**Background**

We supply axis drives to a large maker of CNC routers, which renegotiates our prices every year. Its next machines need a stepper motor that turns a screw or belt pulley in exact steps without a feedback sensor. It is a mid-priced product. Cost counts for more than extras.

**Goals**

- 1.8° a full step, from an external two-phase bipolar chopper driver of 72 V and 5 A a phase.
- 12 N m holding torque with 5 A in both phases, and about 6 N m running at low speed.
- 1,500 rpm under light load.
- Continuous holding at rated current, bolted to a metal machine frame in 40 °C air, within insulation class B (130 °C).
- 20,000 motors a year.

**Constraints**

- Mounting face to NEMA 34: pilot 73 mm across and 1.5 mm high, and four M6 cap screws on a 69.6 mm square, fitted from the motor's side.
- Shaft for existing couplings: 14 mm h7, 37 mm long from the mounting face, with a flat 25 mm long and 1 mm deep.
- At most 175 mm long behind the mounting face. The body stays within an 86 mm square, and the lead exit may stand up to 5 mm proud on one side.
- At most 6.5 kg.
- Shaft loads: 220 N sideways, 20 mm in front of the face, and 60 N along the shaft.
- Dry workshop air with some fine dust, 0 to 40 °C, protection IP30.
- Windings withstand a 500 V insulation test to the frame.
- Four flexible leads to the driver's terminals. The machine supplies braking and the stop circuit.
- A failed motor is exchanged whole.

**Design reasoning**

**Where 12 N m comes from**

A 1.8° step is 200 steps a turn. With two phases that means 50 repeats of the magnetic pattern round the rotor. A plain permanent-magnet rotor would need 100 alternate poles, each about 1.5 mm wide on a 49 mm rotor. A hybrid gets the same count from 50 stamped teeth and simple ring magnets, so I take the hybrid.

The frame fixes the cross-section. I want a yoke that carries half of an 11 mm pole's flux, so about 5 mm of steel, and room for copper inside it. That leaves a bore of 49 mm. The rotor is 48.8 mm, with an air gap of 0.1 mm. At that radius 12 N m is 12 / 0.0244 = 490 N of tangential pull, which needs length.

One long rotor with a single magnet is cheapest to assemble, but the magnet starves it. A ring of 46 by 22.5 mm has a section of 1,264 mm². Two segments of 48 mm would each have about 2,800 mm² of tooth face, so even 1.3 T at the magnet gives a mean of only 0.6 T in the teeth. Segments of 16 mm have 930 mm², enough to drive the teeth toward saturation. So I use modules: two 16 mm segments with a 4 mm neodymium ring between them. Two modules would give about two thirds of the torque. Four would make the motor 193 mm long and add well over 1 kg, which breaks both limits. Three it is, parted by 2 mm aluminium spacers that keep flux from passing between neighbours. The rotor is 112 mm long in a 121 mm stator.

The stator has eight poles with six teeth each, at the rotor's 7.2° pitch. Poles 45° apart are 6.25 pitches apart, so each pole stands a quarter pitch from the next, and alternate poles form the two phases.

In each module the south segment must sit half a tooth pitch from the north one. Every rotor sheet has a tongue in its bore, a quarter pitch off a tooth, which runs in a groove in the shaft. A segment turned over is then offset by exactly 3.6°, and one sheet serves both.

**A body made of its own stack**

A tubular housing would hide the laminations, but a 2 mm wall within the 86 mm square would cut the yoke from 5 to 3 mm. I leave the stack bare and painted, and clamp it between two bells with four M4 × 145 screws. At 2 N m each pulls about 2 / (0.2 × 0.004) = 2,500 N, and 11.5 mm of its length reaches into the rear bell. Behind the flange, the body's corners are cut back along its whole length, so M6 cap screws reach the flange from behind.

Both sheets are M400-50A electrical steel, 0.5 mm thick. One progressive die blanks the rotor sheet out of the stator's bore, so the strip is paid for once. Ramped tabs lock each sheet to the one before. A stack's first sheet is pierced instead, so that its end is flat.

The bells are A380 die castings. At 20,000 a year the tools pay, and a cast room for the winding ends saves milling it out of a block. That asks for 2° of draft.

**Keeping 0.1 mm all round**

Each bell has a turned spigot of 48.97 mm that enters the stator's honed bore. It is cut in one chucking with the bearing seat, so the bore itself centres the rotor. The bearings are 6203, 17 × 40 × 12 mm. The 40 mm ring leaves 4.5 mm of spigot wall; a 6204 of 47 mm would leave 1 mm.

The bearing centres are 133 mm apart. The 220 N side load puts 220 × 163.5 / 133 = 270 N on the front one, little beside its rating of about 9,500 N. The same load bows the 22 mm shaft between the bearings by under 0.005 mm. Play at the spigot, rear seat and bearing takes about 0.04 mm more, which leaves over half the gap; the magnets' sideways pull has still to be worked out. Taking the flat as a 13 mm round, 12 N m gives 28 MPa of shear; stainless 303 yields in shear at about 120. At the step to 14 mm the side load bends it by 220 × 23.5 / 269 = 19 MPa, under 60 even with the sharp corner, against about 240 in fatigue. I choose 303 because it is not magnetic: a shaft of ordinary steel would short-circuit the magnets.

The front bearing is bonded against its shoulder and locates the rotor. The rear one slides under a wave spring of 70 N. At 42 N/mm, the stack's tolerance of 0.3 mm moves that to between 57 and 83 N. A 60 N push toward the rear can therefore beat the spring, and the bond has to hold the front ring.

**Copper through a 2.7 mm mouth**

Finished coils can't be slipped on, because the toothed shoes are wider than the poles. The coils are needle-wound in place, and a 2.2 mm blade needle sets the slot mouth at 2.7 mm. Each coil has 31 turns of 0.9 mm wire. About 9 m of it gives 0.24 ohm, and four in series with board and leads make about 1 ohm a phase. Two phases at 5 A lose 50 W cold and about 65 W hot.

Folded polyester film, 0.25 mm thick, lines each slot, and a film wedge shuts its mouth. Glass-filled nylon insulators cover the stack's ends. One moulding serves both, and only the rear one gets terminal pins. A ring-shaped FR4 board joins the sixteen coil ends to four leads, which saves hand-made splices. The leads are tied to the board with cord, and leave through a rubber grommet with a 4.6 mm hole. Four 2 mm leads need 4.8 mm, so it grips them.

**Shutting it, then waking the magnets**

Live magnets would collect swarf and snatch the rotor against the bore. I buy them unmagnetised and make all three face the same way, so that one pulse along the shaft magnetises the finished motor.

1. Line the stack, fit the insulators, wind, solder, wedge, varnish and hone.
2. Fit the board with its leads, then the grommet.
3. Put film ring, shim and spring in the rear bell, and set it on the stator, with its notch over the grommet.
4. Bond the segments to the shaft, grind the rotor, press on the bearings, and slide it in from the front.
5. Fit the front bell and screws, and magnetise.

The segments are bonded rigidly. The magnets' bores stand clear of the shaft and only their faces are held, in soft silicone, because the shaft grows with heat and would burst a tight ring. After magnetising, the rotor is hard to withdraw, which suits exchange of the whole motor.

**Against the brief**

- Step of 1.8°: met by the tooth count.
- 12 N m holding: to be tested. I estimate a little over 12 N m hot, so there is almost no margin, and a wider gap would use it up. A field calculation has to settle it before the die is ordered.
- 6 N m running, and 1,500 rpm: to be tested. Torque falls steeply with speed on 72 V; the curve must be worked out first.
- Class B at 40 °C: to be tested. I expect a winding near 100 °C on a metal frame. In free air it comes much closer to the limit, and there is no thermal cut-out.
- NEMA 34 face and shaft: met, with pilot 73 × 1.5 mm, holes on 69.6 mm, shaft 14 h7 × 37 mm and flat 25 × 1 mm.
- Length: met, 155 mm of 175. Section: met, 85.85 mm square within 86, with the grommet 2.5 mm proud where 5 is allowed.
- Mass: met, about 5.5 kg of 6.5.
- Shaft loads: met for shaft and bearings by the sums above. The front ring's bond is to be tested at 60 N.
- IP30: met by geometry, with 2.25 mm round the shaft, too narrow for the 2.5 mm test rod. Fine dust still reaches the bearing shields, which are the only barrier there. If it passes them, contact seals must take their place.
- 500 V insulation: to be tested on every motor.
- Leads: four, but drawn only about 80 mm long outside; the buyer must give their length.
- 20,000 a year: the tooled processes suit it, but the rate of needle-winding 160,000 poles a year is to be tested.
- Cost: not costed. The die, the moulds and the casting tools must be spread over the yearly volume.

design.py (build123d, millimetres) builds the pieces and their assembly, and ends with product, the parts list, where each made piece names the folder of its shop programs. Its other words: bodies: what moves as one, the first standing still; joins: how the copies of a body hold; joints: a tree, each at 0 in the pose drawn; flexible: thin and springy; cables: drawn only; order: each copy with the way it comes from, and how far; show: about six seconds of the product at work; stands: false if it is held, hung or bolted down; mounted: what a wall, door or bench holds; part_of: the larger machine; in_place: wound, tied or threaded where it sits; yearly: how many are made in a year; spec: the ratings, loads, sizes and flows of such a product; drives: what moves each axis; tools: tool points with their payload.

FILE: design.py
"""Two-phase hybrid stepper motor, NEMA 34, 155 long: 1.8 degrees a step, 12 N m at 5 A.

Pieces are built with z along the shaft, toward the rear, and y toward the leads.
"""
import math

from build123d import *


# Body
FRAME = 85.85
FRONT_LENGTH = 17.5
STACK_LENGTH = 121  # stacked to this height within 0.3, whatever the strip's gauge: the bearings' preload stays within 57 to 83 N
REAR_LENGTH = 16.5
RELIEF_AT = 29  # the corner reliefs, which clear the mounting bolts, begin here
RELIEF_EDGE_R = 3.5
RELIEF_ROOT_R = 6
EDGE_BREAK = 0.3
LEAD_IN = 0.5
HALF = FRAME / 2
STACK_END = FRONT_LENGTH + STACK_LENGTH
BODY_LENGTH = STACK_END + REAR_LENGTH

# Mounting face to NEMA ICS 16, frame 34
FLANGE_T = 10
FLANGE_R = 3.5
MOUNT_PITCH = 69.6
MOUNT_D = 6.5
PILOT_D = 73
PILOT_H = 1.5
RECESS_D = 56
RECESS_DEPTH = 1.2
RECESS_SLOPE = 1  # width of the recess's sloping rim
OPENING_D = 18.5

# Tie screws: M4 pan heads to JIS B 1111
TIE_AT = (39, 25)
TIE_D = 4
TIE_PITCH = 0.7
TIE_LENGTH = 145
TIE_CLEAR_D = 4.5
TIE_CORE_D = 3.3
HEAD_D = 7
HEAD_H = 2.6
POCKET_W = 8.5
POCKET_DEPTH = 5

# Inside of the bells
BORE_D = 49  # of the stator; each bell's spigot is centred in it
SPIGOT_D = BORE_D - 0.03
SPIGOT_H = 2
SPIGOT_RUNOUT = 0.5
HUB_D = 50
ROOM_APOTHEM = 40.2
ROOM_DEPTH = 13.5
ROOM_CORNER_R = 4
ROOM_FILLET = 1.5
CAST_DRAFT = 2
CORE_DRAFT = 2.5
CORE_HOLE_D = 4.5  # blind holes that even the wall behind the flange's ears
CORE_HOLE_DEPTH = 13

# Bearings 6203-2Z/C3 to ISO 15 and their preload
BEARING_ID = 17
BEARING_OD = 40
BEARING_W = 12
INNER_RING_D = 24.4
OUTER_RING_BORE = 24.9  # of the shields
BALL_D = 6.75
BALL_CIRCLE = 29
BALL_PLAY = 0.02
SEAT_D = 40.02  # H7: the front ring is bonded and locates the rotor, the rear one slides
SEAT_RELIEF_D = 34  # keeps the shoulder off the inner ring and the shield
SEAT_RELIEF_DEPTH = 0.8
WAVE_OD = 39.6
WAVE_ID = 33.2
WAVE_T = 0.5
WAVE_HIGH = 1.9  # 70 N at this height
WAVE_PRESS = 0.2
SHIM_OD = 39.8
SHIM_ID = 28
SHIM_T = 0.5
FRONT_BEARING_AT = 4.5
REAR_BEARING_AT = 137.5
REAR_SEAT_FLOOR = REAR_BEARING_AT + BEARING_W + WAVE_HIGH + SHIM_T

# Stator sheets
SHEET_T = 0.5
POLES = 8
POLE_W = 11
POLE_TEETH = 6
SHOE_BACK = 26.9
YOKE_APOTHEM = 37.9
SLOT_MOUTH = 2.7
SLOT_R = 0.6
TOOTH_GAP = 1.9
TOOTH_DEPTH = 1.1
GROOVE_AT = 17.5
GROOVE_W = 2.5
GROOVE_FLOOR = 1.7
GROOVE_DEPTH = 0.2
BORE_LEAD_IN = 0.3  # at the front, where the rotor goes in
LOCK_L = 4  # interlocks: ramped tabs, sheared along both sides, which the die clinches into the sheet before
LOCK_W = 1.5
LOCK_H = 0.3
STATOR_LOCK_AT = (38, -25)  # in the yoke's corners, beside the flux's way
STATOR_SHEETS = round(STACK_LENGTH / SHEET_T)  # at the nominal gauge
POLE_PITCH = 360 / POLES

# Rotor
ROTOR_TEETH = 50
AIR_GAP = 0.1  # between the honed bore and the ground rotor
ROTOR_D = BORE_D - 2 * AIR_GAP
ROTOR_BORE = 22
ROTOR_AT = 21
MODULES = 3
SEGMENT_SHEETS = 32  # at the nominal gauge; stacked to that height within 0.3
ROTOR_LOCK_AT = (12, 12)
MAGNET_D = 46
MAGNET_BORE = 22.5  # clear of the shaft, which grows with heat while the magnet doesn't
MAGNET_T = 4
SPACER_T = 2  # keeps the flux from passing between neighbouring modules
KEY_W = 4
KEY_FLOOR = 9.3  # from the axis
TONGUE_W = KEY_W - 0.1  # a ring of combs in the tooth gaps centres and aligns the segments while the adhesive sets
TONGUE_TIP = KEY_FLOOR + 0.3
TOOTH_PITCH = 360 / ROTOR_TEETH
SEGMENT_LENGTH = SEGMENT_SHEETS * SHEET_T
MODULE_PITCH = 2 * SEGMENT_LENGTH + MAGNET_T + SPACER_T

# Shaft
SHAFT_D = 14  # h7, a metric shaft on the NEMA face, for a coupling or pulley
SHAFT_OUT = 37
FLAT_LENGTH = 25
FLAT_DEPTH = 1
CENTRE_D = 3.15  # 60 degree centre holes
JOURNAL_D = 17.01  # m5
JOURNAL_AT = 3.5
COLLAR_D = 24
ROTOR_SEAT_D = ROTOR_BORE - 0.05  # room for the adhesive
UNDERCUT_W = 2
UNDERCUT_DEPTH = 0.3
SHAFT_END = BODY_LENGTH - 0.5
COLLAR_AT = FRONT_BEARING_AT + BEARING_W

# Slot liners and wedges, folded from polyester film
FILM_T = 0.25
LINER_PLAY = 0.025  # the liner springs against the slot's walls
LINER_PROUD = 1.5  # of each end of the stack
LINER_LIP = 9.65  # from the pole's middle: it covers the shoe's back up to the mouth
WEDGE_H = 6
WEDGE_R = 0.5
LINING = LINER_PLAY + FILM_T
LINER_LENGTH = STACK_LENGTH + 2 * LINER_PROUD
CORE_HALF = POLE_W / 2 + LINING  # the coil lies on the liner: on this half width, between the next two
COIL_IN = SHOE_BACK + LINING
COIL_OUT = YOKE_APOTHEM - LINING

# End insulators and their terminal pins
FOOT_H = LINER_PROUD + 0.2  # the liners' ends stand in windows of this depth
WINDOW_PLAY = 0.05
WINDOW_LEAD_IN = 0.4
CAP_H = 3
CAP_R = 1
CAP_WALL = 1.5
GUARD_AT = 25.7
GUARD_HALF = 9.1
GUARD_H = 5.9
RIM_APOTHEM = 38.9
RIM_H = 5
SLIT_AT = 5.6  # from the pole's middle; the coil's start leaves through the rim here
SLIT_W = 1.6
MOULD_DRAFT = 0.6
DOWEL_D = 3  # under each post a dowel enters the empty corner of a slot
DOWEL_H = 3
DOWEL_LEAD_IN = 0.8
DOWEL_ROOM_D = 8  # the foot is left out round it
DOWEL_R = (COIL_OUT - WINDOW_PLAY - DOWEL_D / 2) / math.cos(math.pi / POLES)
PIN_D = 1.2
PIN_LENGTH = 7
PIN_AT = (37.1, 10.5)
SOCKET_D = PIN_D - 0.05
SOCKET_DEPTH = 2.5
BOSS_D = 3
STANDOFF = 7.5  # keeps the board's underside and the leads' tips off the end turns
PEG_D = 2
PEG_H = 3  # the pegs enter the board before the pins do
PEG_R = 39.5
PLINTH_D = 4.2
PEG_ANGLES = [side + turn * POLE_PITCH / 2 for side in (0, 180) for turn in (-1, 1)]
START_PIN, FINISH_PIN = PIN_AT, (PIN_AT[0], -PIN_AT[1])

# Coils of 31 turns. A blade needle of 2.2 passes the slot's mouth, and has 5.9 between finished coils.
WIRE_D = 0.9
WIRE_PITCH = 0.95  # over the enamel
WIRE_BEND_R = 1.5
TAIL_BEND_R = 1
LANES = 11
LAYERS = 3
WRAP_HALVES = 3  # half turns round a pin
WRAP_R = (PIN_D + WIRE_PITCH) / 2
COIL_HALF = CORE_HALF + LAYERS * WIRE_PITCH

# Connection board and film ring
BOARD_T = 1
BOARD_APOTHEM = 38.7
BOARD_BORE = 53
BOARD_CORNER_R = 2
BOARD_NOTCH_W = 12
BOARD_NOTCH_AT = 30.5
PEG_HOLE_D = 2.2
PIN_HOLE_D = 1.5
LEAD_HOLE_D = 1.5
LEAD_PAD_R = 32.5
LEAD_PADS = {"red": 36, "yellow": 50, "green": 130, "blue": 144}  # A+, B+, A-, B-: degrees round the board
LACE_D = 0.8
LACE_HOLE_D = 1.2
LACE_HOLE_R = 35.2
LACE_ANGLES = [90 - POLE_PITCH / 2, 90 + POLE_PITCH / 2]
RING_T = 0.25
RING_BORE = 54.5
RING_APOTHEM = 38.1
BOARD_AT = STACK_END + STANDOFF

# Grommet and leads
GROMMET_W = 13.5
GROMMET_H = 2.5
GROMMET_LENGTH = 13.5
GROMMET_CORNER_R = 6
GROMMET_NECK = 8.5
GROMMET_LIP_AT = 39
EXIT_AT = 8  # from the stack
EXIT_D = 4.6  # grips the four leads
LEAD_D = 2
LEAD_LANE = 2.2
LEAD_BEND_R = 8
# Each lead: the side of the grommet's hole where it lies, its lane on the board, and its way outside from the hole's middle
LEADS = {
    "yellow": ((0, 1), 0, [(0.8, 1.7, 6.5), (3, 2, 10.5), (8, 2, 15), (14.5, 2, 19.5), (24, 2, 24), (36, 2, 28), (46, 2, 31.5), (56, 2, 36.5), (68, 2, 43)]),
    "green": ((0, -1), 0, [(1.2, -1.2, 6.8), (4, -0.4, 10.7), (9, 0, 14.5), (15, 0, 18), (24, 0, 22), (35, 0, 25), (47, 0, 29), (58, 0, 35), (71, 0, 42)]),
    "red": ((1, 0), 1, [(2.5, 0.2, 6), (6, 0.6, 9.3), (11, 1, 11.5), (17, 1.5, 13.5), (24, 1.5, 17), (35, 2, 21), (51, 3, 27), (62, 3, 33), (75, 3, 40)]),
    "blue": ((-1, 0), 1, [(-1, -0.8, 6.7), (1.8, -2.6, 10.6), (8, -3, 13.2), (17, -3, 15), (26, -2.5, 18), (33, -2, 21.5), (43, -2, 26), (56, -1.5, 32), (70, -1.5, 40)]),
}

ON_FLOOR = (Align.CENTER, Align.CENTER, Align.MIN)
MOTOR = Plane((0, 0, HALF), x_dir=(0, 1, 0), z_dir=(1, 0, 0)).location  # from the pieces' axes to the product's


def turned(point, degrees):
    """A point of the cross section, turned about the shaft; what follows x and y is kept."""
    x, y, *rest = point
    c, s = math.cos(math.radians(degrees)), math.sin(math.radians(degrees))
    return (x * c - y * s, x * s + y * c, *rest)


def four(point):
    return [turned(point, 90 * k) for k in range(4)]


def rounded_polygon(corners):
    """A sketch through corners (x, y, radius)."""
    with BuildSketch() as shape:
        Polygon(*[c[:2] for c in corners], align=None)
        for r in {c[2] for c in corners} - {0}:
            fillet([v for v in shape.vertices() if any(c[2] == r and math.dist(c[:2], (v.X, v.Y)) < 1e-6 for c in corners)], r)
    return shape.sketch


def octagon(apothem, radius=0):
    corner = (apothem, apothem * math.tan(math.pi / POLES), radius)
    return [turned(corner, k * POLE_PITCH) for k in range(POLES)]


def body_corners(grooves=False):
    """The square with four corner reliefs that the stack and both bells share."""
    groove = [(HALF, GROOVE_AT - GROOVE_W / 2, 0), (HALF - GROOVE_DEPTH, GROOVE_AT - GROOVE_FLOOR / 2, 0),
              (HALF - GROOVE_DEPTH, GROOVE_AT + GROOVE_FLOOR / 2, 0), (HALF, GROOVE_AT + GROOVE_W / 2, 0)]
    eighth = (groove if grooves else []) + [(HALF, RELIEF_AT, RELIEF_EDGE_R)]
    quarter = eighth + [(RELIEF_AT, RELIEF_AT, RELIEF_ROOT_R)] + [(y, x, r) for x, y, r in reversed(eighth)]
    return [turned(corner, 90 * k) for k in range(4) for corner in quarter]


def across_slot(corners):
    """Corners beside the pole on x, and then their mirror images beside the next pole."""
    return corners + [turned((x, -y, r), POLE_PITCH) for x, y, r in reversed(corners)]


def slot_corners(inset=0):
    """The winding slot between the pole on x and the next one, shrunk by a lining."""
    back, side, yoke, r = SHOE_BACK + inset, POLE_W / 2 + inset, YOKE_APOTHEM - inset, SLOT_R - inset
    middle, flanks = math.tan(math.pi / POLES), across_slot([(back, side, r), (yoke, side, r)])
    return [(back, back * middle, 0), *flanks[:2], (yoke, yoke * middle, r), *flanks[2:]]


def bell_room():
    """The cast room for the end turns, from the stack's face along +z, round the bearing hub."""
    mouth = rounded_polygon(octagon(ROOM_APOTHEM, ROOM_CORNER_R))
    with BuildPart() as room:
        extrude(mouth, amount=ROOM_DEPTH, taper=CAST_DRAFT)
        Cone(HUB_D / 2, HUB_D / 2 + ROOM_DEPTH * math.tan(math.radians(CAST_DRAFT)), ROOM_DEPTH, align=ON_FLOOR, mode=Mode.SUBTRACT)
        fillet(room.edges().group_by(Axis.Z)[-1], ROOM_FILLET)
    return room.part


def revolved(profile):
    """A solid of revolution about z through points (radius, z)."""
    with BuildPart() as solid:
        with BuildSketch(Plane.XZ):
            Polygon(*profile, align=None)
        revolve(axis=Axis.Z)
    return solid.part


def spigot():
    """The hub's turned end, which enters the stator's bore: z = 0 is the stack's face."""
    r = SPIGOT_D / 2
    return revolved([(0, SPIGOT_RUNOUT), (0, -SPIGOT_H), (r - LEAD_IN, -SPIGOT_H), (r, LEAD_IN - SPIGOT_H), (r, SPIGOT_RUNOUT)])


def seat_profile(floor, outside):
    """Bearing seat, relief and shaft opening as (radius, z), from the spigot's end to the bell's outside."""
    r, relief, opening, step = SEAT_D / 2, SEAT_RELIEF_D / 2, OPENING_D / 2, floor + SEAT_RELIEF_DEPTH
    return [(r + LEAD_IN, -SPIGOT_H), (r, LEAD_IN - SPIGOT_H), (r, floor), (relief, floor), (relief, step), (opening, step), (opening, outside)]


def bell(length, floor, outside):
    """What both bells share: outline, room, spigot and bearing seat. z = 0 is the stack's face."""
    outline, room, end = rounded_polygon(body_corners()), bell_room(), spigot()
    bore = revolved([(0, -SPIGOT_H), *seat_profile(floor, outside), (0, outside)])
    with BuildPart() as part:
        extrude(outline, amount=length)
        add(room, mode=Mode.SUBTRACT)
        Cylinder(HUB_D / 2 + 1, SPIGOT_RUNOUT, align=ON_FLOOR, mode=Mode.SUBTRACT)
        add(end)
        add(bore, mode=Mode.SUBTRACT)
    return part.part


def ear_cores():
    """The die's pins for the blind holes, from before the stack's face; each mirrors a tie screw's place."""
    r, taper = CORE_HOLE_D / 2, math.tan(math.radians(CORE_DRAFT))
    pin = revolved([(0, -1), (r + taper, -1), (r - CORE_HOLE_DEPTH * taper, CORE_HOLE_DEPTH), (0, CORE_HOLE_DEPTH)])
    return [Pos(p) * pin for p in four(TIE_AT)]


def make_front_bell():
    """z = 0 is the stack's face, and z runs toward the mounting face."""
    top = FRONT_LENGTH + PILOT_H
    body = bell(FRONT_LENGTH, FRONT_LENGTH - FRONT_BEARING_AT, FRONT_LENGTH)
    pilot = revolved([(OPENING_D / 2, FRONT_LENGTH), (PILOT_D / 2, FRONT_LENGTH), (PILOT_D / 2, top - EDGE_BREAK), (PILOT_D / 2 - EDGE_BREAK, top),
                      (RECESS_D / 2, top), (RECESS_D / 2 - RECESS_SLOPE, top - RECESS_DEPTH), (OPENING_D / 2 + EDGE_BREAK, top - RECESS_DEPTH)])  # the opening's edge is broken
    outline, cores = rounded_polygon(body_corners()), ear_cores()
    face = Plane.XY.offset(FRONT_LENGTH)
    with BuildPart() as part:
        add(body)
        with BuildSketch(face):  # the flange's four ears
            RectangleRounded(FRAME, FRAME, FLANGE_R)
            add(outline, mode=Mode.SUBTRACT)
        extrude(amount=-FLANGE_T)
        with BuildSketch(face):  # pockets for the screw heads, open to the edge
            with PolarLocations(0, 4), Locations((TIE_AT[0] + POCKET_W / 2, -TIE_AT[1])):
                SlotCenterToCenter(POCKET_W, POCKET_W)
        extrude(amount=-POCKET_DEPTH, mode=Mode.SUBTRACT)
        chamfer(part.faces().sort_by(Axis.Z)[-1].outer_wire().edges(), EDGE_BREAK)
        add(pilot)
        with Locations(face), GridLocations(MOUNT_PITCH, MOUNT_PITCH, 2, 2):
            CounterSinkHole(MOUNT_D / 2, MOUNT_D / 2 + EDGE_BREAK, FLANGE_T, counter_sink_angle=90)
        with Locations(face), Locations(*four((TIE_AT[0], -TIE_AT[1]))):
            Hole(TIE_CLEAR_D / 2, FRONT_LENGTH)
        add(cores, mode=Mode.SUBTRACT)
    return part.part


def neck_sketch(below=0):
    """The U of the lead notch, seen from above: it opens toward the stack, with the casting's draft."""
    r = GROMMET_NECK / 2
    x, y = turned((r, 0), CAST_DRAFT)
    mouth = x + (EXIT_AT + y + below) * math.tan(math.radians(CAST_DRAFT))
    with BuildSketch() as u:
        with BuildLine():
            Polyline((-x, EXIT_AT + y), (-mouth, -below), (mouth, -below), (x, EXIT_AT + y))
            ThreePointArc((x, EXIT_AT + y), (0, EXIT_AT + r), (-x, EXIT_AT + y))
        make_face()
    return u.sketch


def make_rear_bell():
    """z = 0 is the stack's face."""
    body = bell(REAR_LENGTH, REAR_SEAT_FLOOR - STACK_END, REAR_LENGTH)
    notch = Plane.XZ.offset(-HALF) * neck_sketch()
    with BuildPart() as part:
        add(body)
        chamfer(part.faces().sort_by(Axis.Z)[-1].outer_wire().edges(), EDGE_BREAK)
        extrude(notch, amount=HALF - GROMMET_LIP_AT, dir=(0, -1, 0), mode=Mode.SUBTRACT)
        with Locations(*four(TIE_AT)):  # tapped through, with a lead-in for the screw
            Cylinder(TIE_D / 2, REAR_LENGTH, align=ON_FLOOR, mode=Mode.SUBTRACT)
            Cone(TIE_D / 2 + EDGE_BREAK, TIE_D / 2, EDGE_BREAK, align=ON_FLOOR, mode=Mode.SUBTRACT)
    return part.part


def tooth_gaps(angles, tip_r, way):
    """Round-bottomed gaps between teeth as (angle, open end, closed end): way is 1 into the stator, -1 into the rotor."""
    return [(a, tip_r - way * TOOTH_GAP / 2, tip_r + way * (TOOTH_DEPTH - TOOTH_GAP / 2)) for a in angles]


STATOR_GAPS = tooth_gaps([k * POLE_PITCH + (t - POLE_TEETH / 2) * TOOTH_PITCH for k in range(POLES) for t in range(1, POLE_TEETH)], BORE_D / 2, 1)
# The tongue lies on x, a quarter pitch off a tooth: a segment that is turned over about it is offset by half a pitch.
ROTOR_GAPS = tooth_gaps([(t + 0.25) * TOOTH_PITCH for t in range(ROTOR_TEETH)], ROTOR_D / 2, -1)


def gap_sketch(gaps):
    with BuildSketch() as sketch:
        with Locations(*[Rot(Z=a) * Pos((start + end) / 2, 0) for a, start, end in gaps]):
            SlotCenterToCenter(abs(gaps[0][2] - gaps[0][1]), TOOTH_GAP)
    return sketch.sketch


def stator_sketch():
    outline, slot, gaps = rounded_polygon(body_corners(grooves=True)), rounded_polygon(slot_corners()), gap_sketch(STATOR_GAPS)
    with BuildSketch() as sheet:
        add(outline)
        Circle(BORE_D / 2, mode=Mode.SUBTRACT)
        add(gaps, mode=Mode.SUBTRACT)
        with PolarLocations(0, POLES):
            add(slot, mode=Mode.SUBTRACT)
        with PolarLocations(SHOE_BACK, POLES, start_angle=POLE_PITCH / 2):
            Rectangle(POLE_W, SLOT_MOUTH, mode=Mode.SUBTRACT)
        with Locations(*four(TIE_AT)):
            Circle(TIE_CLEAR_D / 2, mode=Mode.SUBTRACT)
    return sheet.sketch


def rotor_sketch():
    gaps = gap_sketch(ROTOR_GAPS)
    with BuildSketch() as sheet:
        Circle(ROTOR_D / 2)
        add(gaps, mode=Mode.SUBTRACT)
        Circle(ROTOR_BORE / 2, mode=Mode.SUBTRACT)
        with Locations((TONGUE_TIP, 0)):
            Rectangle(ROTOR_BORE / 2 - TONGUE_TIP, TONGUE_W, align=(Align.MIN, Align.CENTER))
    return sheet.sketch


def locking_sheet(sketch, places):
    """A sheet with tabs under it and their pits in its top."""
    with BuildPart() as tab:
        with BuildSketch(Plane.XZ):
            Polygon((-LOCK_L / 2, 0), (LOCK_H - LOCK_L / 2, -LOCK_H), (LOCK_L / 2 - LOCK_H, -LOCK_H), (LOCK_L / 2, 0), align=None)
        extrude(amount=LOCK_W / 2, both=True)
    with BuildPart() as sheet:
        extrude(sketch, amount=SHEET_T, dir=(0, 0, 1))
        for z, mode in ((0, Mode.ADD), (SHEET_T, Mode.SUBTRACT)):
            with Locations(*places), Locations((0, 0, z)):
                add(tab.part, mode=mode)
    return sheet.part


def end_sheet(sketch, places):
    """A stack's first sheet: pierced for the second one's tabs, so that the stack's end is flat."""
    with BuildPart() as sheet:
        extrude(sketch, amount=SHEET_T, dir=(0, 0, 1))
        with Locations(*places):
            Box(LOCK_L, LOCK_W, SHEET_T, align=ON_FLOOR, mode=Mode.SUBTRACT)
    return sheet.part


def make_stator_sheet():
    return locking_sheet(stator_sketch(), four(STATOR_LOCK_AT))


def make_stator_end_sheet():
    blank = end_sheet(stator_sketch(), four(STATOR_LOCK_AT))
    with BuildPart() as sheet:
        add(blank)
        Cone(BORE_D / 2 + BORE_LEAD_IN, BORE_D / 2 + BORE_LEAD_IN - SHEET_T, SHEET_T, align=ON_FLOOR, mode=Mode.SUBTRACT)
    return sheet.part


def make_rotor_sheet():
    return locking_sheet(rotor_sketch(), four(ROTOR_LOCK_AT))


def make_rotor_end_sheet():
    return end_sheet(rotor_sketch(), four(ROTOR_LOCK_AT))


def ring(outside, inside, thickness):
    with BuildPart() as part:
        Cylinder(outside / 2, thickness, align=ON_FLOOR)
        Cylinder(inside / 2, thickness, align=ON_FLOOR, mode=Mode.SUBTRACT)
    return part.part


def make_rotor_spacer():
    return ring(MAGNET_D, ROTOR_BORE, SPACER_T)


def make_magnet():
    """North at z = 0, once the finished motor has been magnetised."""
    blank = ring(MAGNET_D, MAGNET_BORE, MAGNET_T)
    with BuildPart() as magnet:
        add(blank)
        chamfer(magnet.edges().filter_by(GeomType.CIRCLE), EDGE_BREAK)
    return magnet.part


def shaft_profile():
    """(radius, z) from the tip to the rear end; z = 0 is the mounting face."""
    out, journal, collar, seat, c = SHAFT_D / 2, JOURNAL_D / 2, COLLAR_D / 2, ROTOR_SEAT_D / 2, LEAD_IN

    def undercut(r, z):
        return [(r, z), (r - UNDERCUT_DEPTH, z), (r - UNDERCUT_DEPTH, z + UNDERCUT_W), (r, z + UNDERCUT_W)]

    return [(out - c, -SHAFT_OUT), (out, c - SHAFT_OUT), (out, JOURNAL_AT), (journal - c, JOURNAL_AT), (journal, JOURNAL_AT + c),
            *undercut(journal, COLLAR_AT - UNDERCUT_W)[:3], (collar - c, COLLAR_AT), (collar, COLLAR_AT + c), (collar, ROTOR_AT),
            *undercut(seat, ROTOR_AT)[1:], (seat, REAR_BEARING_AT - EDGE_BREAK), (seat - EDGE_BREAK, REAR_BEARING_AT), *undercut(journal, REAR_BEARING_AT)[1:],
            (journal, SHAFT_END - c), (journal - c, SHAFT_END)]


def make_shaft():
    """The flat faces -x, and the groove for the rotor sheets' tongues +x."""
    centre = CENTRE_D / 2 / math.tan(math.radians(30))
    blank = revolved([(0, centre - SHAFT_OUT), (CENTRE_D / 2, -SHAFT_OUT), *shaft_profile(), (CENTRE_D / 2, SHAFT_END), (0, SHAFT_END - centre)])
    with BuildPart() as shaft:
        add(blank)
        with Locations((FLAT_DEPTH - SHAFT_D / 2, 0, -SHAFT_OUT)):
            Box(SHAFT_D, SHAFT_D, FLAT_LENGTH, align=(Align.MAX, Align.CENTER, Align.MIN), mode=Mode.SUBTRACT)
        with BuildSketch(Plane.YZ.offset(KEY_FLOOR)):
            with Locations((0, (ROTOR_AT + REAR_BEARING_AT) / 2)):
                SlotCenterToCenter(REAR_BEARING_AT - ROTOR_AT, KEY_W, rotation=90)
        extrude(amount=KEY_W, mode=Mode.SUBTRACT)
    return shaft.part


def make_slot_liner():
    slot, inside = rounded_polygon(slot_corners(LINER_PLAY)), rounded_polygon(slot_corners(LINING))
    opening = rounded_polygon(across_slot([(SHOE_BACK - 1, LINER_LIP, 0), (COIL_IN + 1, LINER_LIP, 0)]))
    with BuildPart() as liner:
        with BuildSketch():
            add(slot)
            add(inside, mode=Mode.SUBTRACT)
            add(opening, mode=Mode.SUBTRACT)
        extrude(amount=LINER_LENGTH, dir=(0, 0, 1))
    return liner.part


# The wedge's back lies across the mouth, on the liner's lips, and its legs spring against the two coils.
WEDGE_LEAN = math.pi / POLES
WEDGE_AT = (COIL_IN - SLOT_MOUTH / 2 * math.sin(WEDGE_LEAN)) / math.cos(WEDGE_LEAN)
WEDGE_HALF = WEDGE_AT * math.tan(WEDGE_LEAN) - COIL_HALF / math.cos(WEDGE_LEAN)


def make_slot_wedge():
    """A trough that shuts the slot and parts the phases: y = 0 is its back, and y points away from the bore."""
    def trough(inset):
        half, r = WEDGE_HALF - inset * math.tan((math.pi / 2 - WEDGE_LEAN) / 2), WEDGE_R + FILM_T - inset
        tip = (WEDGE_HALF + WEDGE_H * math.sin(WEDGE_LEAN) - inset * math.cos(WEDGE_LEAN), WEDGE_H * math.cos(WEDGE_LEAN) + inset * math.sin(WEDGE_LEAN))
        return [(-tip[0], tip[1], 0), (-half, inset, r), (half, inset, r), (*tip, 0)]

    section = rounded_polygon(trough(0) + trough(FILM_T)[::-1])
    with BuildPart() as wedge:
        extrude(section, amount=LINER_LENGTH, dir=(0, 0, 1))
    return wedge.part


PEG_PLACES = [turned((PEG_R, 0), a) for a in PEG_ANGLES]
PIN_PLACES = [turned(pin, k * POLE_PITCH) for k in range(POLES) for pin in (START_PIN, FINISH_PIN)]


def insulator_foot():
    """What lies on the stack's end: a ring on the yoke and a frame on each pole, between funnelled windows for the liners."""
    outside, inside = rounded_polygon(octagon(RIM_APOTHEM, BOSS_D / 2)), rounded_polygon(octagon(SHOE_BACK))
    window, funnel = (rounded_polygon(slot_corners(-play)) for play in (WINDOW_PLAY, WINDOW_PLAY + WINDOW_LEAD_IN))
    with BuildPart() as hollow:
        extrude(window, amount=FOOT_H, dir=(0, 0, 1))
        extrude(funnel, amount=WINDOW_LEAD_IN, dir=(0, 0, 1), taper=45)
        with Locations(((COIL_IN + COIL_OUT) / 2, 0)):  # cores the cap out
            Box(COIL_OUT - COIL_IN - 2 * CAP_WALL, POLE_W - 2 * CAP_WALL, FOOT_H, align=ON_FLOOR)
    with BuildPart() as foot:
        with BuildSketch():
            add(outside)
            add(inside, mode=Mode.SUBTRACT)
            with PolarLocations(GUARD_AT, POLES):
                Rectangle(COIL_IN - GUARD_AT, 2 * GUARD_HALF, align=(Align.MIN, Align.CENTER))
            with Locations(*PEG_PLACES):
                Circle(DOWEL_ROOM_D / 2, mode=Mode.SUBTRACT)
        extrude(amount=FOOT_H)
        with PolarLocations(0, POLES):
            add(hollow.part, mode=Mode.SUBTRACT)
    return foot.part


def make_insulator():
    """z = 0 lies on the stack's end. Caps, guards and rim are flush with the liners' inner faces, and stop their ends."""
    foot, outside, coil_out = insulator_foot(), rounded_polygon(octagon(RIM_APOTHEM, BOSS_D / 2)), rounded_polygon(octagon(COIL_OUT))
    over_foot, taper, r = Plane.XY.offset(FOOT_H), math.tan(math.radians(MOULD_DRAFT)), BOSS_D / 2
    with BuildPart() as pole:  # the cap that the wire bends over, the guard that keeps it out of the bore, and the pins' bosses
        with BuildSketch(Plane.YZ.offset(COIL_IN - CAP_WALL / 2)) as cap, Locations((0, FOOT_H)):
            Rectangle(2 * CORE_HALF, CAP_H - FOOT_H, align=(Align.CENTER, Align.MIN))
            fillet(cap.vertices().group_by(Axis.Y)[-1], CAP_R)
        extrude(amount=COIL_OUT - COIL_IN + CAP_WALL)
        with BuildSketch(over_foot), Locations((GUARD_AT, 0)):
            Rectangle(COIL_IN - GUARD_AT, 2 * GUARD_HALF, align=(Align.MIN, Align.CENTER))
        extrude(amount=GUARD_H - FOOT_H, taper=MOULD_DRAFT)
        with Locations(over_foot), Locations(START_PIN, FINISH_PIN):
            Cone(r, r - (RIM_H - FOOT_H) * taper, RIM_H - FOOT_H, align=ON_FLOOR)
    with BuildPart() as openings:  # the slit for the coil's start, and the pins' sockets
        with BuildSketch(over_foot), Locations((YOKE_APOTHEM, SLIT_AT)):
            Rectangle(BOSS_D, SLIT_W, align=(Align.CENTER, Align.MIN))
        extrude(amount=RIM_H, taper=-MOULD_DRAFT)
        with Locations((0, 0, RIM_H)), Locations(START_PIN, FINISH_PIN):
            Cylinder(SOCKET_D / 2, SOCKET_DEPTH, align=(Align.CENTER, Align.CENTER, Align.MAX))
    plinth, peg, tip = PLINTH_D / 2, PEG_D / 2, STANDOFF + PEG_H
    post = revolved([(0, FOOT_H), (plinth, FOOT_H), (plinth - (RIM_H - FOOT_H) * taper, RIM_H), (r, RIM_H), (r - (STANDOFF - RIM_H) * taper, STANDOFF),
                     (peg, STANDOFF), (peg - PEG_H * taper, tip - LEAD_IN), (peg - LEAD_IN, tip), (0, tip)])
    dowel = revolved([(0, FOOT_H), (0, -DOWEL_H), (DOWEL_D / 2 - DOWEL_LEAD_IN, -DOWEL_H), (DOWEL_D / 2 - DOWEL_H * taper, DOWEL_LEAD_IN - DOWEL_H), (DOWEL_D / 2, FOOT_H)])
    with BuildPart() as insulator:
        extrude(over_foot * outside, amount=RIM_H - FOOT_H, taper=MOULD_DRAFT)
        extrude(over_foot * coil_out, amount=RIM_H - FOOT_H, taper=-MOULD_DRAFT, mode=Mode.SUBTRACT)
        with PolarLocations(0, POLES):
            add(pole.part)
        with PolarLocations(0, POLES):
            add(openings.part, mode=Mode.SUBTRACT)
        with Locations(*PEG_PLACES):  # posts that carry the board, and pegs that locate it
            add(post)
        with Locations(*[turned((DOWEL_R, 0), a) for a in PEG_ANGLES]):
            add(dowel)
        add(foot)
    return insulator.part


def make_terminal_pin():
    with BuildPart() as pin:
        Cylinder(PIN_D / 2, PIN_LENGTH, align=ON_FLOOR)
        chamfer(pin.edges().filter_by(GeomType.CIRCLE), EDGE_BREAK)
    return pin.part


def coil_corners():
    """The wire's corners (x, y, z, bend radius) round the pole on x, from wrap to wrap; z = 0 is the stack's front.

    It runs from the yoke to the shoe, back, and in again. Each turn lies on the liner or on the turn before it in its lane, and steps a lane at the rear.
    """
    def corner(lane, depth, layer, side, end):
        reach = STACK_LENGTH / 2 + CAP_H + (layer + 0.5) * WIRE_PITCH
        return (COIL_OUT - (lane + 0.5) * WIRE_PITCH, side * (CORE_HALF + (depth + 0.5) * WIRE_PITCH), STACK_LENGTH / 2 + end * reach, WIRE_BEND_R + depth * WIRE_PITCH)

    turns = [(0, 0)]
    for layer in range(LAYERS):
        turns += [(lane, layer) for lane in (range(1, LANES) if layer % 2 == 0 else range(LANES - 2, -1, -1))]
    corners = []
    for k, (lane, layer) in enumerate(turns):
        depth, next_layer = sum(lane == other for other, _ in turns[:k]), turns[min(k + 1, len(turns) - 1)][1]
        corners += [corner(lane, depth, layer, 1, 1), corner(lane, depth, depth, 1, -1), corner(lane, depth, depth, -1, -1), corner(lane, depth, next_layer, -1, 1)]

    (x, y, *_), out = corners[0], PIN_AT[0] + WRAP_R
    knee, wrap = STACK_LENGTH + FOOT_H + FILM_T, STACK_LENGTH + RIM_H + WIRE_PITCH / 2
    start = [(out, PIN_AT[1], wrap, 0), (out, y, wrap, TAIL_BEND_R), (out, y, knee + out - x, TAIL_BEND_R), (x, y, knee, TAIL_BEND_R)]
    x, y, *_ = corners[-1]
    clear = y - WIRE_PITCH  # the finish leans away from the end turns, and runs over the slot to its pin
    heading = math.degrees(math.atan2(FINISH_PIN[1] - clear, FINISH_PIN[0] - x) - math.asin(WRAP_R / math.dist((x, clear), FINISH_PIN)))
    dx, dy = turned((0, -WRAP_R), heading)
    finish = [(x, y, knee, TAIL_BEND_R), (x, clear, wrap, TAIL_BEND_R), (FINISH_PIN[0] + dx, FINISH_PIN[1] + dy, wrap, 0)]
    return [*start, *corners[1:-1], *finish]


def bent_edges(corners):
    """Straights and bends through corners (x, y, z, radius)."""
    points, edges = [Vector(c[:3]) for c in corners], []
    reached = points[0]
    for before, p, after, (*_, r) in zip(points, points[1:], points[2:], corners[1:]):
        way_in, way_out = (p - before).normalized(), (after - p).normalized()
        back = r * math.tan(math.radians(way_in.get_angle(way_out)) / 2)
        edges += [Edge.make_line(reached, p - way_in * back), Edge.make_tangent_arc(p - way_in * back, way_in, p + way_out * back)]
        reached = p + way_out * back
    return [*edges, Edge.make_line(reached, points[-1])]


def wrap_edges(corner, pin):
    """Rising half turns round a pin, counterclockwise from the corner."""
    arm = Vector(corner[0] - pin[0], corner[1] - pin[1])
    points = [Vector(*pin, corner[2] + k * WIRE_PITCH / 2) + arm * (-1) ** k for k in range(WRAP_HALVES + 1)]
    return [Edge.make_tangent_arc(a, Vector(-arm.Y, arm.X) * (-1) ** k, b) for k, (a, b) in enumerate(zip(points, points[1:]))]


def make_coil():
    corners = coil_corners()
    path = Wire([*wrap_edges(corners[0], START_PIN)[::-1], *bent_edges(corners), *wrap_edges(corners[-1], FINISH_PIN)])
    with BuildPart() as coil:
        with BuildSketch(Plane(path @ 0, z_dir=path % 0)):
            Circle(WIRE_D / 2)
        sweep(path=path)
    return coil.part


def board_corners():
    """An octagon with a notch under the grommet."""
    corners, w = octagon(BOARD_APOTHEM, BOARD_CORNER_R), BOARD_NOTCH_W / 2
    return corners[:2] + [(w, BOARD_APOTHEM, 0), (w, BOARD_NOTCH_AT, 1), (-w, BOARD_NOTCH_AT, 1), (-w, BOARD_APOTHEM, 0)] + corners[2:]


def make_board():
    outline = rounded_polygon(board_corners())
    with BuildPart() as board:
        with BuildSketch():
            add(outline)
            Circle(BOARD_BORE / 2, mode=Mode.SUBTRACT)
            with Locations(*PIN_PLACES):
                Circle(PIN_HOLE_D / 2, mode=Mode.SUBTRACT)
            for radius, angles, d in ((PEG_R, PEG_ANGLES, PEG_HOLE_D), (LEAD_PAD_R, LEAD_PADS.values(), LEAD_HOLE_D), (LACE_HOLE_R, LACE_ANGLES, LACE_HOLE_D)):
                with Locations(*[turned((radius, 0), a) for a in angles]):
                    Circle(d / 2, mode=Mode.SUBTRACT)
        extrude(amount=BOARD_T, dir=(0, 0, 1))
    return board.part


def make_film_ring():
    outline = rounded_polygon(octagon(RING_APOTHEM, BOARD_CORNER_R))
    with BuildPart() as film:
        with BuildSketch():
            add(outline)
            Circle(RING_BORE / 2, mode=Mode.SUBTRACT)
        extrude(amount=RING_T, dir=(0, 0, 1))
    return film.part


def make_lacing():
    """A loop of cord through the board and round its inner edge, which ties two leads down."""
    inner, high = BOARD_BORE / 2 - LACE_D / 2, BOARD_T + LEAD_D + LACE_D
    with BuildPart() as lacing:
        with BuildSketch(Plane.XZ, mode=Mode.PRIVATE) as loop, Locations(((inner + LACE_HOLE_R) / 2, (BOARD_T + LEAD_D) / 2)):
            RectangleRounded(LACE_HOLE_R - inner, high, 0.6 * LACE_D)
        path = loop.sketch.wire()
        with BuildSketch(Plane(path @ 0, z_dir=path % 0)):
            Circle(LACE_D / 2)
        sweep(path=path)
    return lacing.part


def make_grommet():
    """z = 0 lies on the bell's top face, and y = 0 against the stack."""
    neck = neck_sketch()
    wall, deep = HALF - ROOM_APOTHEM, HALF - GROMMET_LIP_AT
    with BuildPart() as grommet:
        with BuildSketch() as top:
            Rectangle(GROMMET_W, GROMMET_LENGTH, align=(Align.CENTER, Align.MIN))
            fillet(top.vertices().group_by(Axis.Y)[-1], GROMMET_CORNER_R)
        extrude(amount=GROMMET_H)
        chamfer(grommet.edges().group_by(Axis.Z)[-1], EDGE_BREAK)
        extrude(neck, amount=deep, dir=(0, 0, -1))
        with BuildSketch(Plane.YZ):  # lips behind the bell's drafted wall
            Polygon((0, -deep), (EXIT_AT, -deep), (EXIT_AT, -wall - EXIT_AT * math.tan(math.radians(CAST_DRAFT))), (0, -wall), align=None)
        extrude(amount=GROMMET_W / 2, both=True)
        with Locations((0, EXIT_AT, GROMMET_H)):
            Hole(EXIT_D / 2)
    return grommet.part


def make_inner_ring():
    blank = ring(INNER_RING_D, BEARING_ID, BEARING_W)
    with BuildPart() as inner:
        add(blank)
        with Locations((0, 0, BEARING_W / 2)):
            Torus(BALL_CIRCLE / 2, BALL_D / 2 + BALL_PLAY, mode=Mode.SUBTRACT)
    return inner.part


def make_outer_ring():
    blank = ring(BEARING_OD, OUTER_RING_BORE, BEARING_W)
    with BuildPart() as outer:
        add(blank)
        chamfer(outer.edges().filter_by(GeomType.CIRCLE).group_by(SortBy.RADIUS)[-1], EDGE_BREAK)
        with Locations((0, 0, BEARING_W / 2)):
            Torus(BALL_CIRCLE / 2, BALL_D / 2)
    return outer.part


def make_wave_spring():
    """Three waves."""
    wave = (WAVE_HIGH + WAVE_PRESS - WAVE_T) / 2
    inner, outer = (Edge.make_spline([turned((d / 2, 0, wave + wave * math.cos(math.radians(3 * a))), a) for a in range(0, 360, 10)], periodic=True) for d in (WAVE_ID, WAVE_OD))
    with BuildPart() as spring:
        extrude(Face.make_surface_from_curves(inner, outer), amount=WAVE_T, dir=(0, 0, 1))
    return spring.part


def make_shim():
    return ring(SHIM_OD, SHIM_ID, SHIM_T)


def make_tie_screw():
    with BuildPart() as screw:
        Cylinder(HEAD_D / 2, HEAD_H, align=ON_FLOOR)
        fillet(screw.edges().group_by(Axis.Z)[-1], 0.6 * HEAD_H)
        with BuildPart(mode=Mode.SUBTRACT):  # cross recess H2
            for plane in (Plane.XZ, Plane.YZ):
                with BuildSketch(plane):
                    Polygon((-2.2, HEAD_H), (-0.7, 0.4), (0.7, 0.4), (2.2, HEAD_H), align=None)
                extrude(amount=0.5, both=True)
        Cylinder(TIE_D / 2, TIE_LENGTH, align=(Align.CENTER, Align.CENTER, Align.MAX))
        chamfer(screw.edges().group_by(Axis.Z)[0], LEAD_IN)
    return screw.part


def at(z, turn=0, over=False):
    """A place on the axis, z behind the mounting face; over: turned over about x, to face the front."""
    return MOTOR * Pos(0, 0, z) * Rot(Z=turn) * Rot(X=180 * over)

# Segments from the front: north and south in turn, so that one pulse magnetises all three modules. South ones are turned over.
SEGMENTS = [(ROTOR_AT + m * MODULE_PITCH + south * (SEGMENT_LENGTH + MAGNET_T), south) for m in range(MODULES) for south in (False, True)]
SEGMENT_PLACES = [at(z + SEGMENT_LENGTH * south, over=south) for z, south in SEGMENTS]

if __name__ == "__main__":
    stator_sheet, rotor_sheet, rotor_end_sheet = make_stator_sheet(), make_rotor_sheet(), make_rotor_end_sheet()
    liner, wedge, insulator, pin, coil, lacing = make_slot_liner(), make_slot_wedge(), make_insulator(), make_terminal_pin(), make_coil(), make_lacing()
    magnet, spacer, inner_ring, outer_ring = make_magnet(), make_rotor_spacer(), make_inner_ring(), make_outer_ring()
    screw = make_tie_screw()
    assembly = Compound(children=[
        at(FRONT_LENGTH, over=True) * make_front_bell(),  # Front bell-1
        at(STACK_END) * make_rear_bell(),  # Rear bell-1
        at(FRONT_LENGTH) * make_stator_end_sheet(),  # Stator end sheet-1
        *[at(FRONT_LENGTH + k * SHEET_T) * stator_sheet for k in range(1, STATOR_SHEETS)],  # Stator sheet
        *[at(FRONT_LENGTH - LINER_PROUD, k * POLE_PITCH) * liner for k in range(POLES)],  # Slot liner
        *[at(FRONT_LENGTH - LINER_PROUD, (k + 0.5) * POLE_PITCH - 90) * Pos(0, WEDGE_AT) * wedge for k in range(POLES)],  # Slot wedge
        at(FRONT_LENGTH, over=True) * insulator,  # Insulator-1
        at(STACK_END) * insulator,  # Insulator-2
        *[at(STACK_END + RIM_H - SOCKET_DEPTH) * Pos(p) * pin for p in PIN_PLACES],  # Terminal pin
        *[at(FRONT_LENGTH, k * POLE_PITCH) * coil for k in range(POLES)],  # Coil
        at(BOARD_AT) * make_board(),  # Connection board-1
        *[at(BOARD_AT, a) * lacing for a in LACE_ANGLES],  # Lacing cord
        at(STACK_END + ROOM_DEPTH - RING_T) * make_film_ring(),  # Film ring-1
        Pos(STACK_END, 0, FRAME) * Rot(Z=-90) * make_grommet(),  # Grommet-1
        at(0) * make_shaft(),  # Shaft-1
        *[place * rotor_end_sheet for place in SEGMENT_PLACES],  # Rotor end sheet
        *[place * Pos(0, 0, k * SHEET_T) * rotor_sheet for place in SEGMENT_PLACES for k in range(1, SEGMENT_SHEETS)],  # Rotor sheet
        *[at(ROTOR_AT + m * MODULE_PITCH + SEGMENT_LENGTH) * magnet for m in range(MODULES)],  # Magnet
        *[at(ROTOR_AT + m * MODULE_PITCH - SPACER_T) * spacer for m in range(1, MODULES)],  # Rotor spacer
        *[at(z) * inner_ring for z in (FRONT_BEARING_AT, REAR_BEARING_AT)],  # Bearing inner ring
        *[at(z) * outer_ring for z in (FRONT_BEARING_AT, REAR_BEARING_AT)],  # Bearing outer ring
        at(REAR_BEARING_AT + BEARING_W - WAVE_PRESS) * make_wave_spring(),  # Wave spring-1
        at(REAR_SEAT_FLOOR - SHIM_T) * make_shim(),  # Shim-1
        *[MOTOR * Pos(*p, POCKET_DEPTH) * Rot(180, 0, 20) * screw for p in four(TIE_AT)],  # Tie screw
    ])


def copies(piece, count, first=1):
    return [f"{piece}-{k}" for k in range(first, first + count)]


def one_by_one(names, way, travel):
    return [{"put": [name], "from": [way, 0, 0], "travel": travel} for name in names]


def chain(names, join):
    return [[a, b, join] for a, b in zip(names, names[1:])]


def lead(colour):
    """From its pad along the board and under the lacing, up the board's notch and out through the grommet, where the four twist an eighth of a turn."""
    side_of_hole, lane, outside = LEADS[colour]
    (x, y), (top_x, top_y) = ((STACK_END + EXIT_AT + a * LEAD_D / math.sqrt(2), b * LEAD_D / math.sqrt(2)) for a, b in (turned(side_of_hole, 45), side_of_hole))
    pad, lying = LEAD_PADS[colour], BOARD_AT + BOARD_T + LEAD_LANE / 2
    side, radius = (1 if pad < 90 else -1), LEAD_PAD_R - lane * LEAD_LANE
    meets = math.degrees(math.asin((abs(y) + LEAD_BEND_R) / (radius + LEAD_BEND_R)))  # where the lane turns into the bend toward the grommet
    centre = turned((radius + LEAD_BEND_R, 0), 90 - side * meets)
    on_board = [(LEAD_PAD_R, pad), *[(radius, pad + 17 * side)] * lane, (radius, 90 - side * POLE_PITCH / 2), (radius, 90 - side * meets)]
    route = [((lying, *turned((r, 0), a)), (0, *turned((0, side), a))) for r, a in on_board]
    across, down = turned((LEAD_BEND_R, 0), (90 - meets) / 2)
    route += [((lying + (x - lying) / 3, centre[0] - side * across, centre[1] - down), Vector(1.8 * (x - lying), -side * down, across).normalized())]
    route += [((x, y, centre[1]), (0, 0, 1)), ((top_x, top_y, HALF + GROMMET_H), (0, 0, 1))]
    free = [Vector(route[-1][0]), *[Vector(STACK_END + EXIT_AT + a, b, HALF + c) for a, b, c in outside]]
    route += [(p, (after - before).normalized()) for before, p, after in zip(free, free[1:], free[2:] + free[-1:])]
    return {"d": LEAD_D, "finish": f"{colour} plastic", "through": [["stator", list(Vector(p) + Vector(0, 0, HALF)), list(way)] for p, way in route]}


STATOR_STACK = ["Stator end sheet-1", *copies("Stator sheet", STATOR_SHEETS - 1)]
ROTOR_STACKS = [[f"Rotor end sheet-{k + 1}", *copies("Rotor sheet", SEGMENT_SHEETS - 1, 1 + k * (SEGMENT_SHEETS - 1))] for k in range(len(SEGMENTS))]
ROTOR_FILLERS = ["Magnet-1", "Rotor spacer-1", "Magnet-2", "Rotor spacer-2", "Magnet-3"]
COILS, LINERS, WEDGES, PINS = copies("Coil", POLES), copies("Slot liner", POLES), copies("Slot wedge", POLES), copies("Terminal pin", 2 * POLES)

rotor_steps = [{"put": ["Shaft-1"]}]
for k, stack in enumerate(ROTOR_STACKS):
    rotor_steps += [{"group": f"segment {k + 1}", "steps": [{"put": stack[:1]}] + one_by_one(stack[1:], -1 if SEGMENTS[k][1] else 1, 2)}]
    rotor_steps += one_by_one([f"@segment {k + 1}", *ROTOR_FILLERS[k:k + 1]], 1, 140)

product = {
    "name": "Hybrid stepper motor NEMA 34, 86 x 155, 12 N m",
    "yearly": 20000,
    "pieces": {
        "Front bell": {"folder": "front_bell", "material": "aluminium A380", "finish": "aluminium"},
        "Rear bell": {"folder": "rear_bell", "material": "aluminium A380", "finish": "aluminium"},
        "Stator sheet": {"folder": "stator_sheet", "material": "electrical steel M400-50A", "finish": "#2e2f31 paint"},
        "Stator end sheet": {"folder": "stator_end_sheet", "material": "electrical steel M400-50A", "finish": "#2e2f31 paint"},
        "Slot liner": {"folder": "slot_liner", "material": "PET", "finish": "white plastic", "flexible": True},
        "Slot wedge": {"folder": "slot_wedge", "material": "PET", "finish": "white plastic", "flexible": True},
        "Insulator": {"folder": "insulator", "material": "PA6-GF30 V0", "finish": "white plastic"},
        "Terminal pin": {"bought": "bobbin terminal pin 1.2 x 7, tinned brass, knurled foot, 10 A", "material": "brass", "finish": "tin", "grams": 0.07},
        "Coil": {"bought": "enamelled copper wire 0.9, class 180, from the spool: 31 turns needle-wound on the pole, 0.24 ohm, 5 A", "material": "copper wire", "finish": "copper", "grams": 50},
        "Connection board": {"folder": "connection_board", "material": "FR4", "finish": "green plastic"},
        "Lacing cord": {"bought": "polyester lacing cord 0.8", "material": "polyester cord", "finish": "white fabric", "grams": 0.02},
        "Film ring": {"folder": "film_ring", "material": "PET", "finish": "white plastic", "flexible": True},
        "Grommet": {"folder": "grommet", "material": "rubber EPDM", "finish": "black rubber"},
        "Shaft": {"folder": "shaft", "material": "stainless steel 303", "finish": "ground steel"},
        "Rotor sheet": {"folder": "rotor_sheet", "material": "electrical steel M400-50A", "finish": "bright steel"},
        "Rotor end sheet": {"folder": "rotor_end_sheet", "material": "electrical steel M400-50A", "finish": "bright steel"},
        "Magnet": {"bought": "ring magnet 46 x 22.5 x 4, oriented along, supplied unmagnetised, neodymium N42SH, 150 C", "material": "neodymium magnet", "finish": "nickel", "grams": 38},
        "Rotor spacer": {"folder": "rotor_spacer", "material": "aluminium 5052-H32", "finish": "aluminium"},
        "Bearing inner ring": {"bought": "BEARING 6203"},
        "Bearing outer ring": {"bought": "BEARING 6203"},
        "Wave spring": {"bought": "wave spring washer for bearing 6203, 39.6 x 33.2 x 0.5, free height 3.55, 70 N at 1.9", "material": "spring steel", "finish": "bright steel", "grams": 1.436, "flexible": True},
        "Shim": {"bought": "shim ring 28 x 40 x 0.5, steel, DIN 988", "material": "steel", "finish": "bright steel", "grams": 2.5},
        "Tie screw": {"bought": "pan head screw M4 x 145, cross recess, JIS B 1111, class 8.8, with locking patch", "material": "steel", "finish": "zinc steel", "grams": 13,
                      "threads": [{"male": True, "d": TIE_D, "pitch": TIE_PITCH, "from": [0, 0, 20 - TIE_LENGTH], "to": [0, 0, -TIE_LENGTH]}]},
    },
    "bodies": {"stator": ["Front bell-1"], "rotor": ["Shaft-1", *sum(ROTOR_STACKS, []), *ROTOR_FILLERS, *copies("Bearing inner ring", 2)]},
    "joins": [
        *[join for stack in [STATOR_STACK, *ROTOR_STACKS] for join in chain(stack, "glue")],  # besides the interlocks: the winding's varnish and the rotor's adhesive creep between the sheets
        *[[name, "Shaft-1", "glue"] for name in [stack[0] for stack in ROTOR_STACKS] + ROTOR_FILLERS[1::2]],
        *[[f"Magnet-{k // 2 + 1}", stack[-1], "glue"] for k, stack in enumerate(ROTOR_STACKS)],  # a film of soft silicone adhesive on each face, which yields as the steel warms; the bore stays dry
        ["Bearing outer ring-1", "Front bell-1", "glue"],  # retaining compound, which lets go at 250 C
        ["Film ring-1", "Rear bell-1", "glue"],  # the film is self-adhesive
        *[[name, "Shaft-1", "press"] for name in copies("Bearing inner ring", 2)],
        *[[name, end, "tie"] for name in COILS for end in copies("Insulator", 2)],  # wound round both caps, then varnished
        *[[wedge, name, "glue"] for wedge, name in zip(WEDGES, COILS)],  # the winding's varnish
        *[[name, "Insulator-2", "press"] for name in PINS],
        *[[COILS[k // 2], name, "solder"] for k, name in enumerate(PINS)],  # the winder strips and wraps each end, and the wraps are soldered with an iron
        *[[name, "Connection board-1", "solder"] for name in PINS],
        *[[name, "Connection board-1", "tie"] for name in copies("Lacing cord", 2)],
    ],
    "joints": [{"name": "shaft", "type": "hinge", "on": "stator", "moves": "rotor", "at": [0, 0, HALF], "axis": [1, 0, 0]}],
    # Peak is the holding torque; the torque falls with speed, and the top speed is for a light load.
    "drives": [{"joint": "shaft", "by": ["Stator sheet-20", "Rotor sheet-13"], "rated": 6, "peak": 12, "speed": 9000, "brake": False}],
    "tools": [{"on": "Shaft-1", "at": [-20, 0, HALF], "payload_kg": 22}],
    # Supply: an outside chopper driver with two H-bridges, fused, from an isolated 72 V and 300 W, gives each phase 5 A; its stop circuit cuts both.
    # Phase A: red and green leads, board's top copper, coils 1, 3, 5, 7. Phase B: yellow and blue, bottom copper, coils 2, 4, 6, 8.
    # The leads are 0.75 mm2 in cross-linked polyethylene for 125 C, soldered into the board. The bare flange earths the frame to the machine.
    # There is no brake, encoder, sensor or fan. The leads' far ends go into the driver's terminals
    "cables": [lead(colour) for colour in LEADS],
    "order": [
        # The die stacks and locks the sheets itself. It gauges the strip, and starts the next stack with an end sheet when the height is reached.
        {"put": STATOR_STACK[:1]},
        *one_by_one(STATOR_STACK[1:], 1, 2),
        {"put": LINERS, "from": [1, 0, 0], "travel": 128},  # each straight from the folding mandrel, through its funnel and against a stop
        *one_by_one(["Insulator-1"], -1, 10),
        {"group": "pinned insulator", "steps": [{"put": ["Insulator-2"]}, {"put": PINS, "from": [1, 0, 0], "travel": 8}]},
        *one_by_one(["@pinned insulator"], 1, 10),
        {"put": COILS, "in_place": "wound"},
        {"put": WEDGES, "from": [-1, 0, 0], "travel": 132},  # then the stator is dipped in varnish and baked, and its bore honed
        *one_by_one(["Connection board-1"], 1, 12),  # with the leads soldered in and their tips trimmed
        {"put": copies("Lacing cord", 2), "in_place": "tied"},
        {"put": ["Grommet-1"], "from": [0, 0, 1], "travel": 15},  # down the leads; the rear bell's notch then slides over it
        {"group": "rear end", "steps": [{"put": ["Rear bell-1"]}, *one_by_one(["Film ring-1", "Shim-1", "Wave spring-1"], -1, 20)]},
        *one_by_one(["@rear end"], 1, 25),
        # The rotor is bonded, ground on its shaft, washed and put in with its magnets still dead. The bearings are pressed on by their inner rings.
        {"group": "rotor", "steps": rotor_steps + [{"put": ["Bearing inner ring-1", "Bearing outer ring-1"], "from": [-1, 0, 0], "travel": 60},
                                                    {"put": ["Bearing inner ring-2", "Bearing outer ring-2"], "from": [1, 0, 0], "travel": 20}]},
        *one_by_one(["@rotor"], -1, 155),
        *one_by_one(["Front bell-1"], -1, 60),
        {"put": copies("Tie screw", 4), "from": [-1, 0, 0], "travel": 152},  # crosswise, to 2 N m
        # Last, the shut motor is magnetised along its shaft, by one pulse in a solenoid.
    ],
    "show": [{"move": {"shaft": 90}, "seconds": 1}, {"move": {"shaft": 720}, "seconds": 3}, {"move": {"shaft": 0}, "seconds": 2}],
    "stands": False,
    "mounted": ["Front bell-1"],
    "part_of": "CNC router",
    # The winding loses 50 W cold and 65 W hot. It runs 10 K over the iron, and about 60 K over the room when bolted to a machine: class B.
    "spec": {"size": [SHAFT_OUT + BODY_LENGTH, FRAME, None], "grams": 5400, "mates": [["Front bell-1", "NEMA 34"]], "volts": 72, "watts": 65,
             "loads": [{"on": "Shaft-1", "newtons": 220, "way": [0, 0, -1], "at": [-20, 0, HALF]}, {"on": "Shaft-1", "newtons": 60, "way": [1, 0, 0], "at": [-SHAFT_OUT, 0, HALF]},
                       {"joint": "shaft", "newton_metres": 12}]},
}
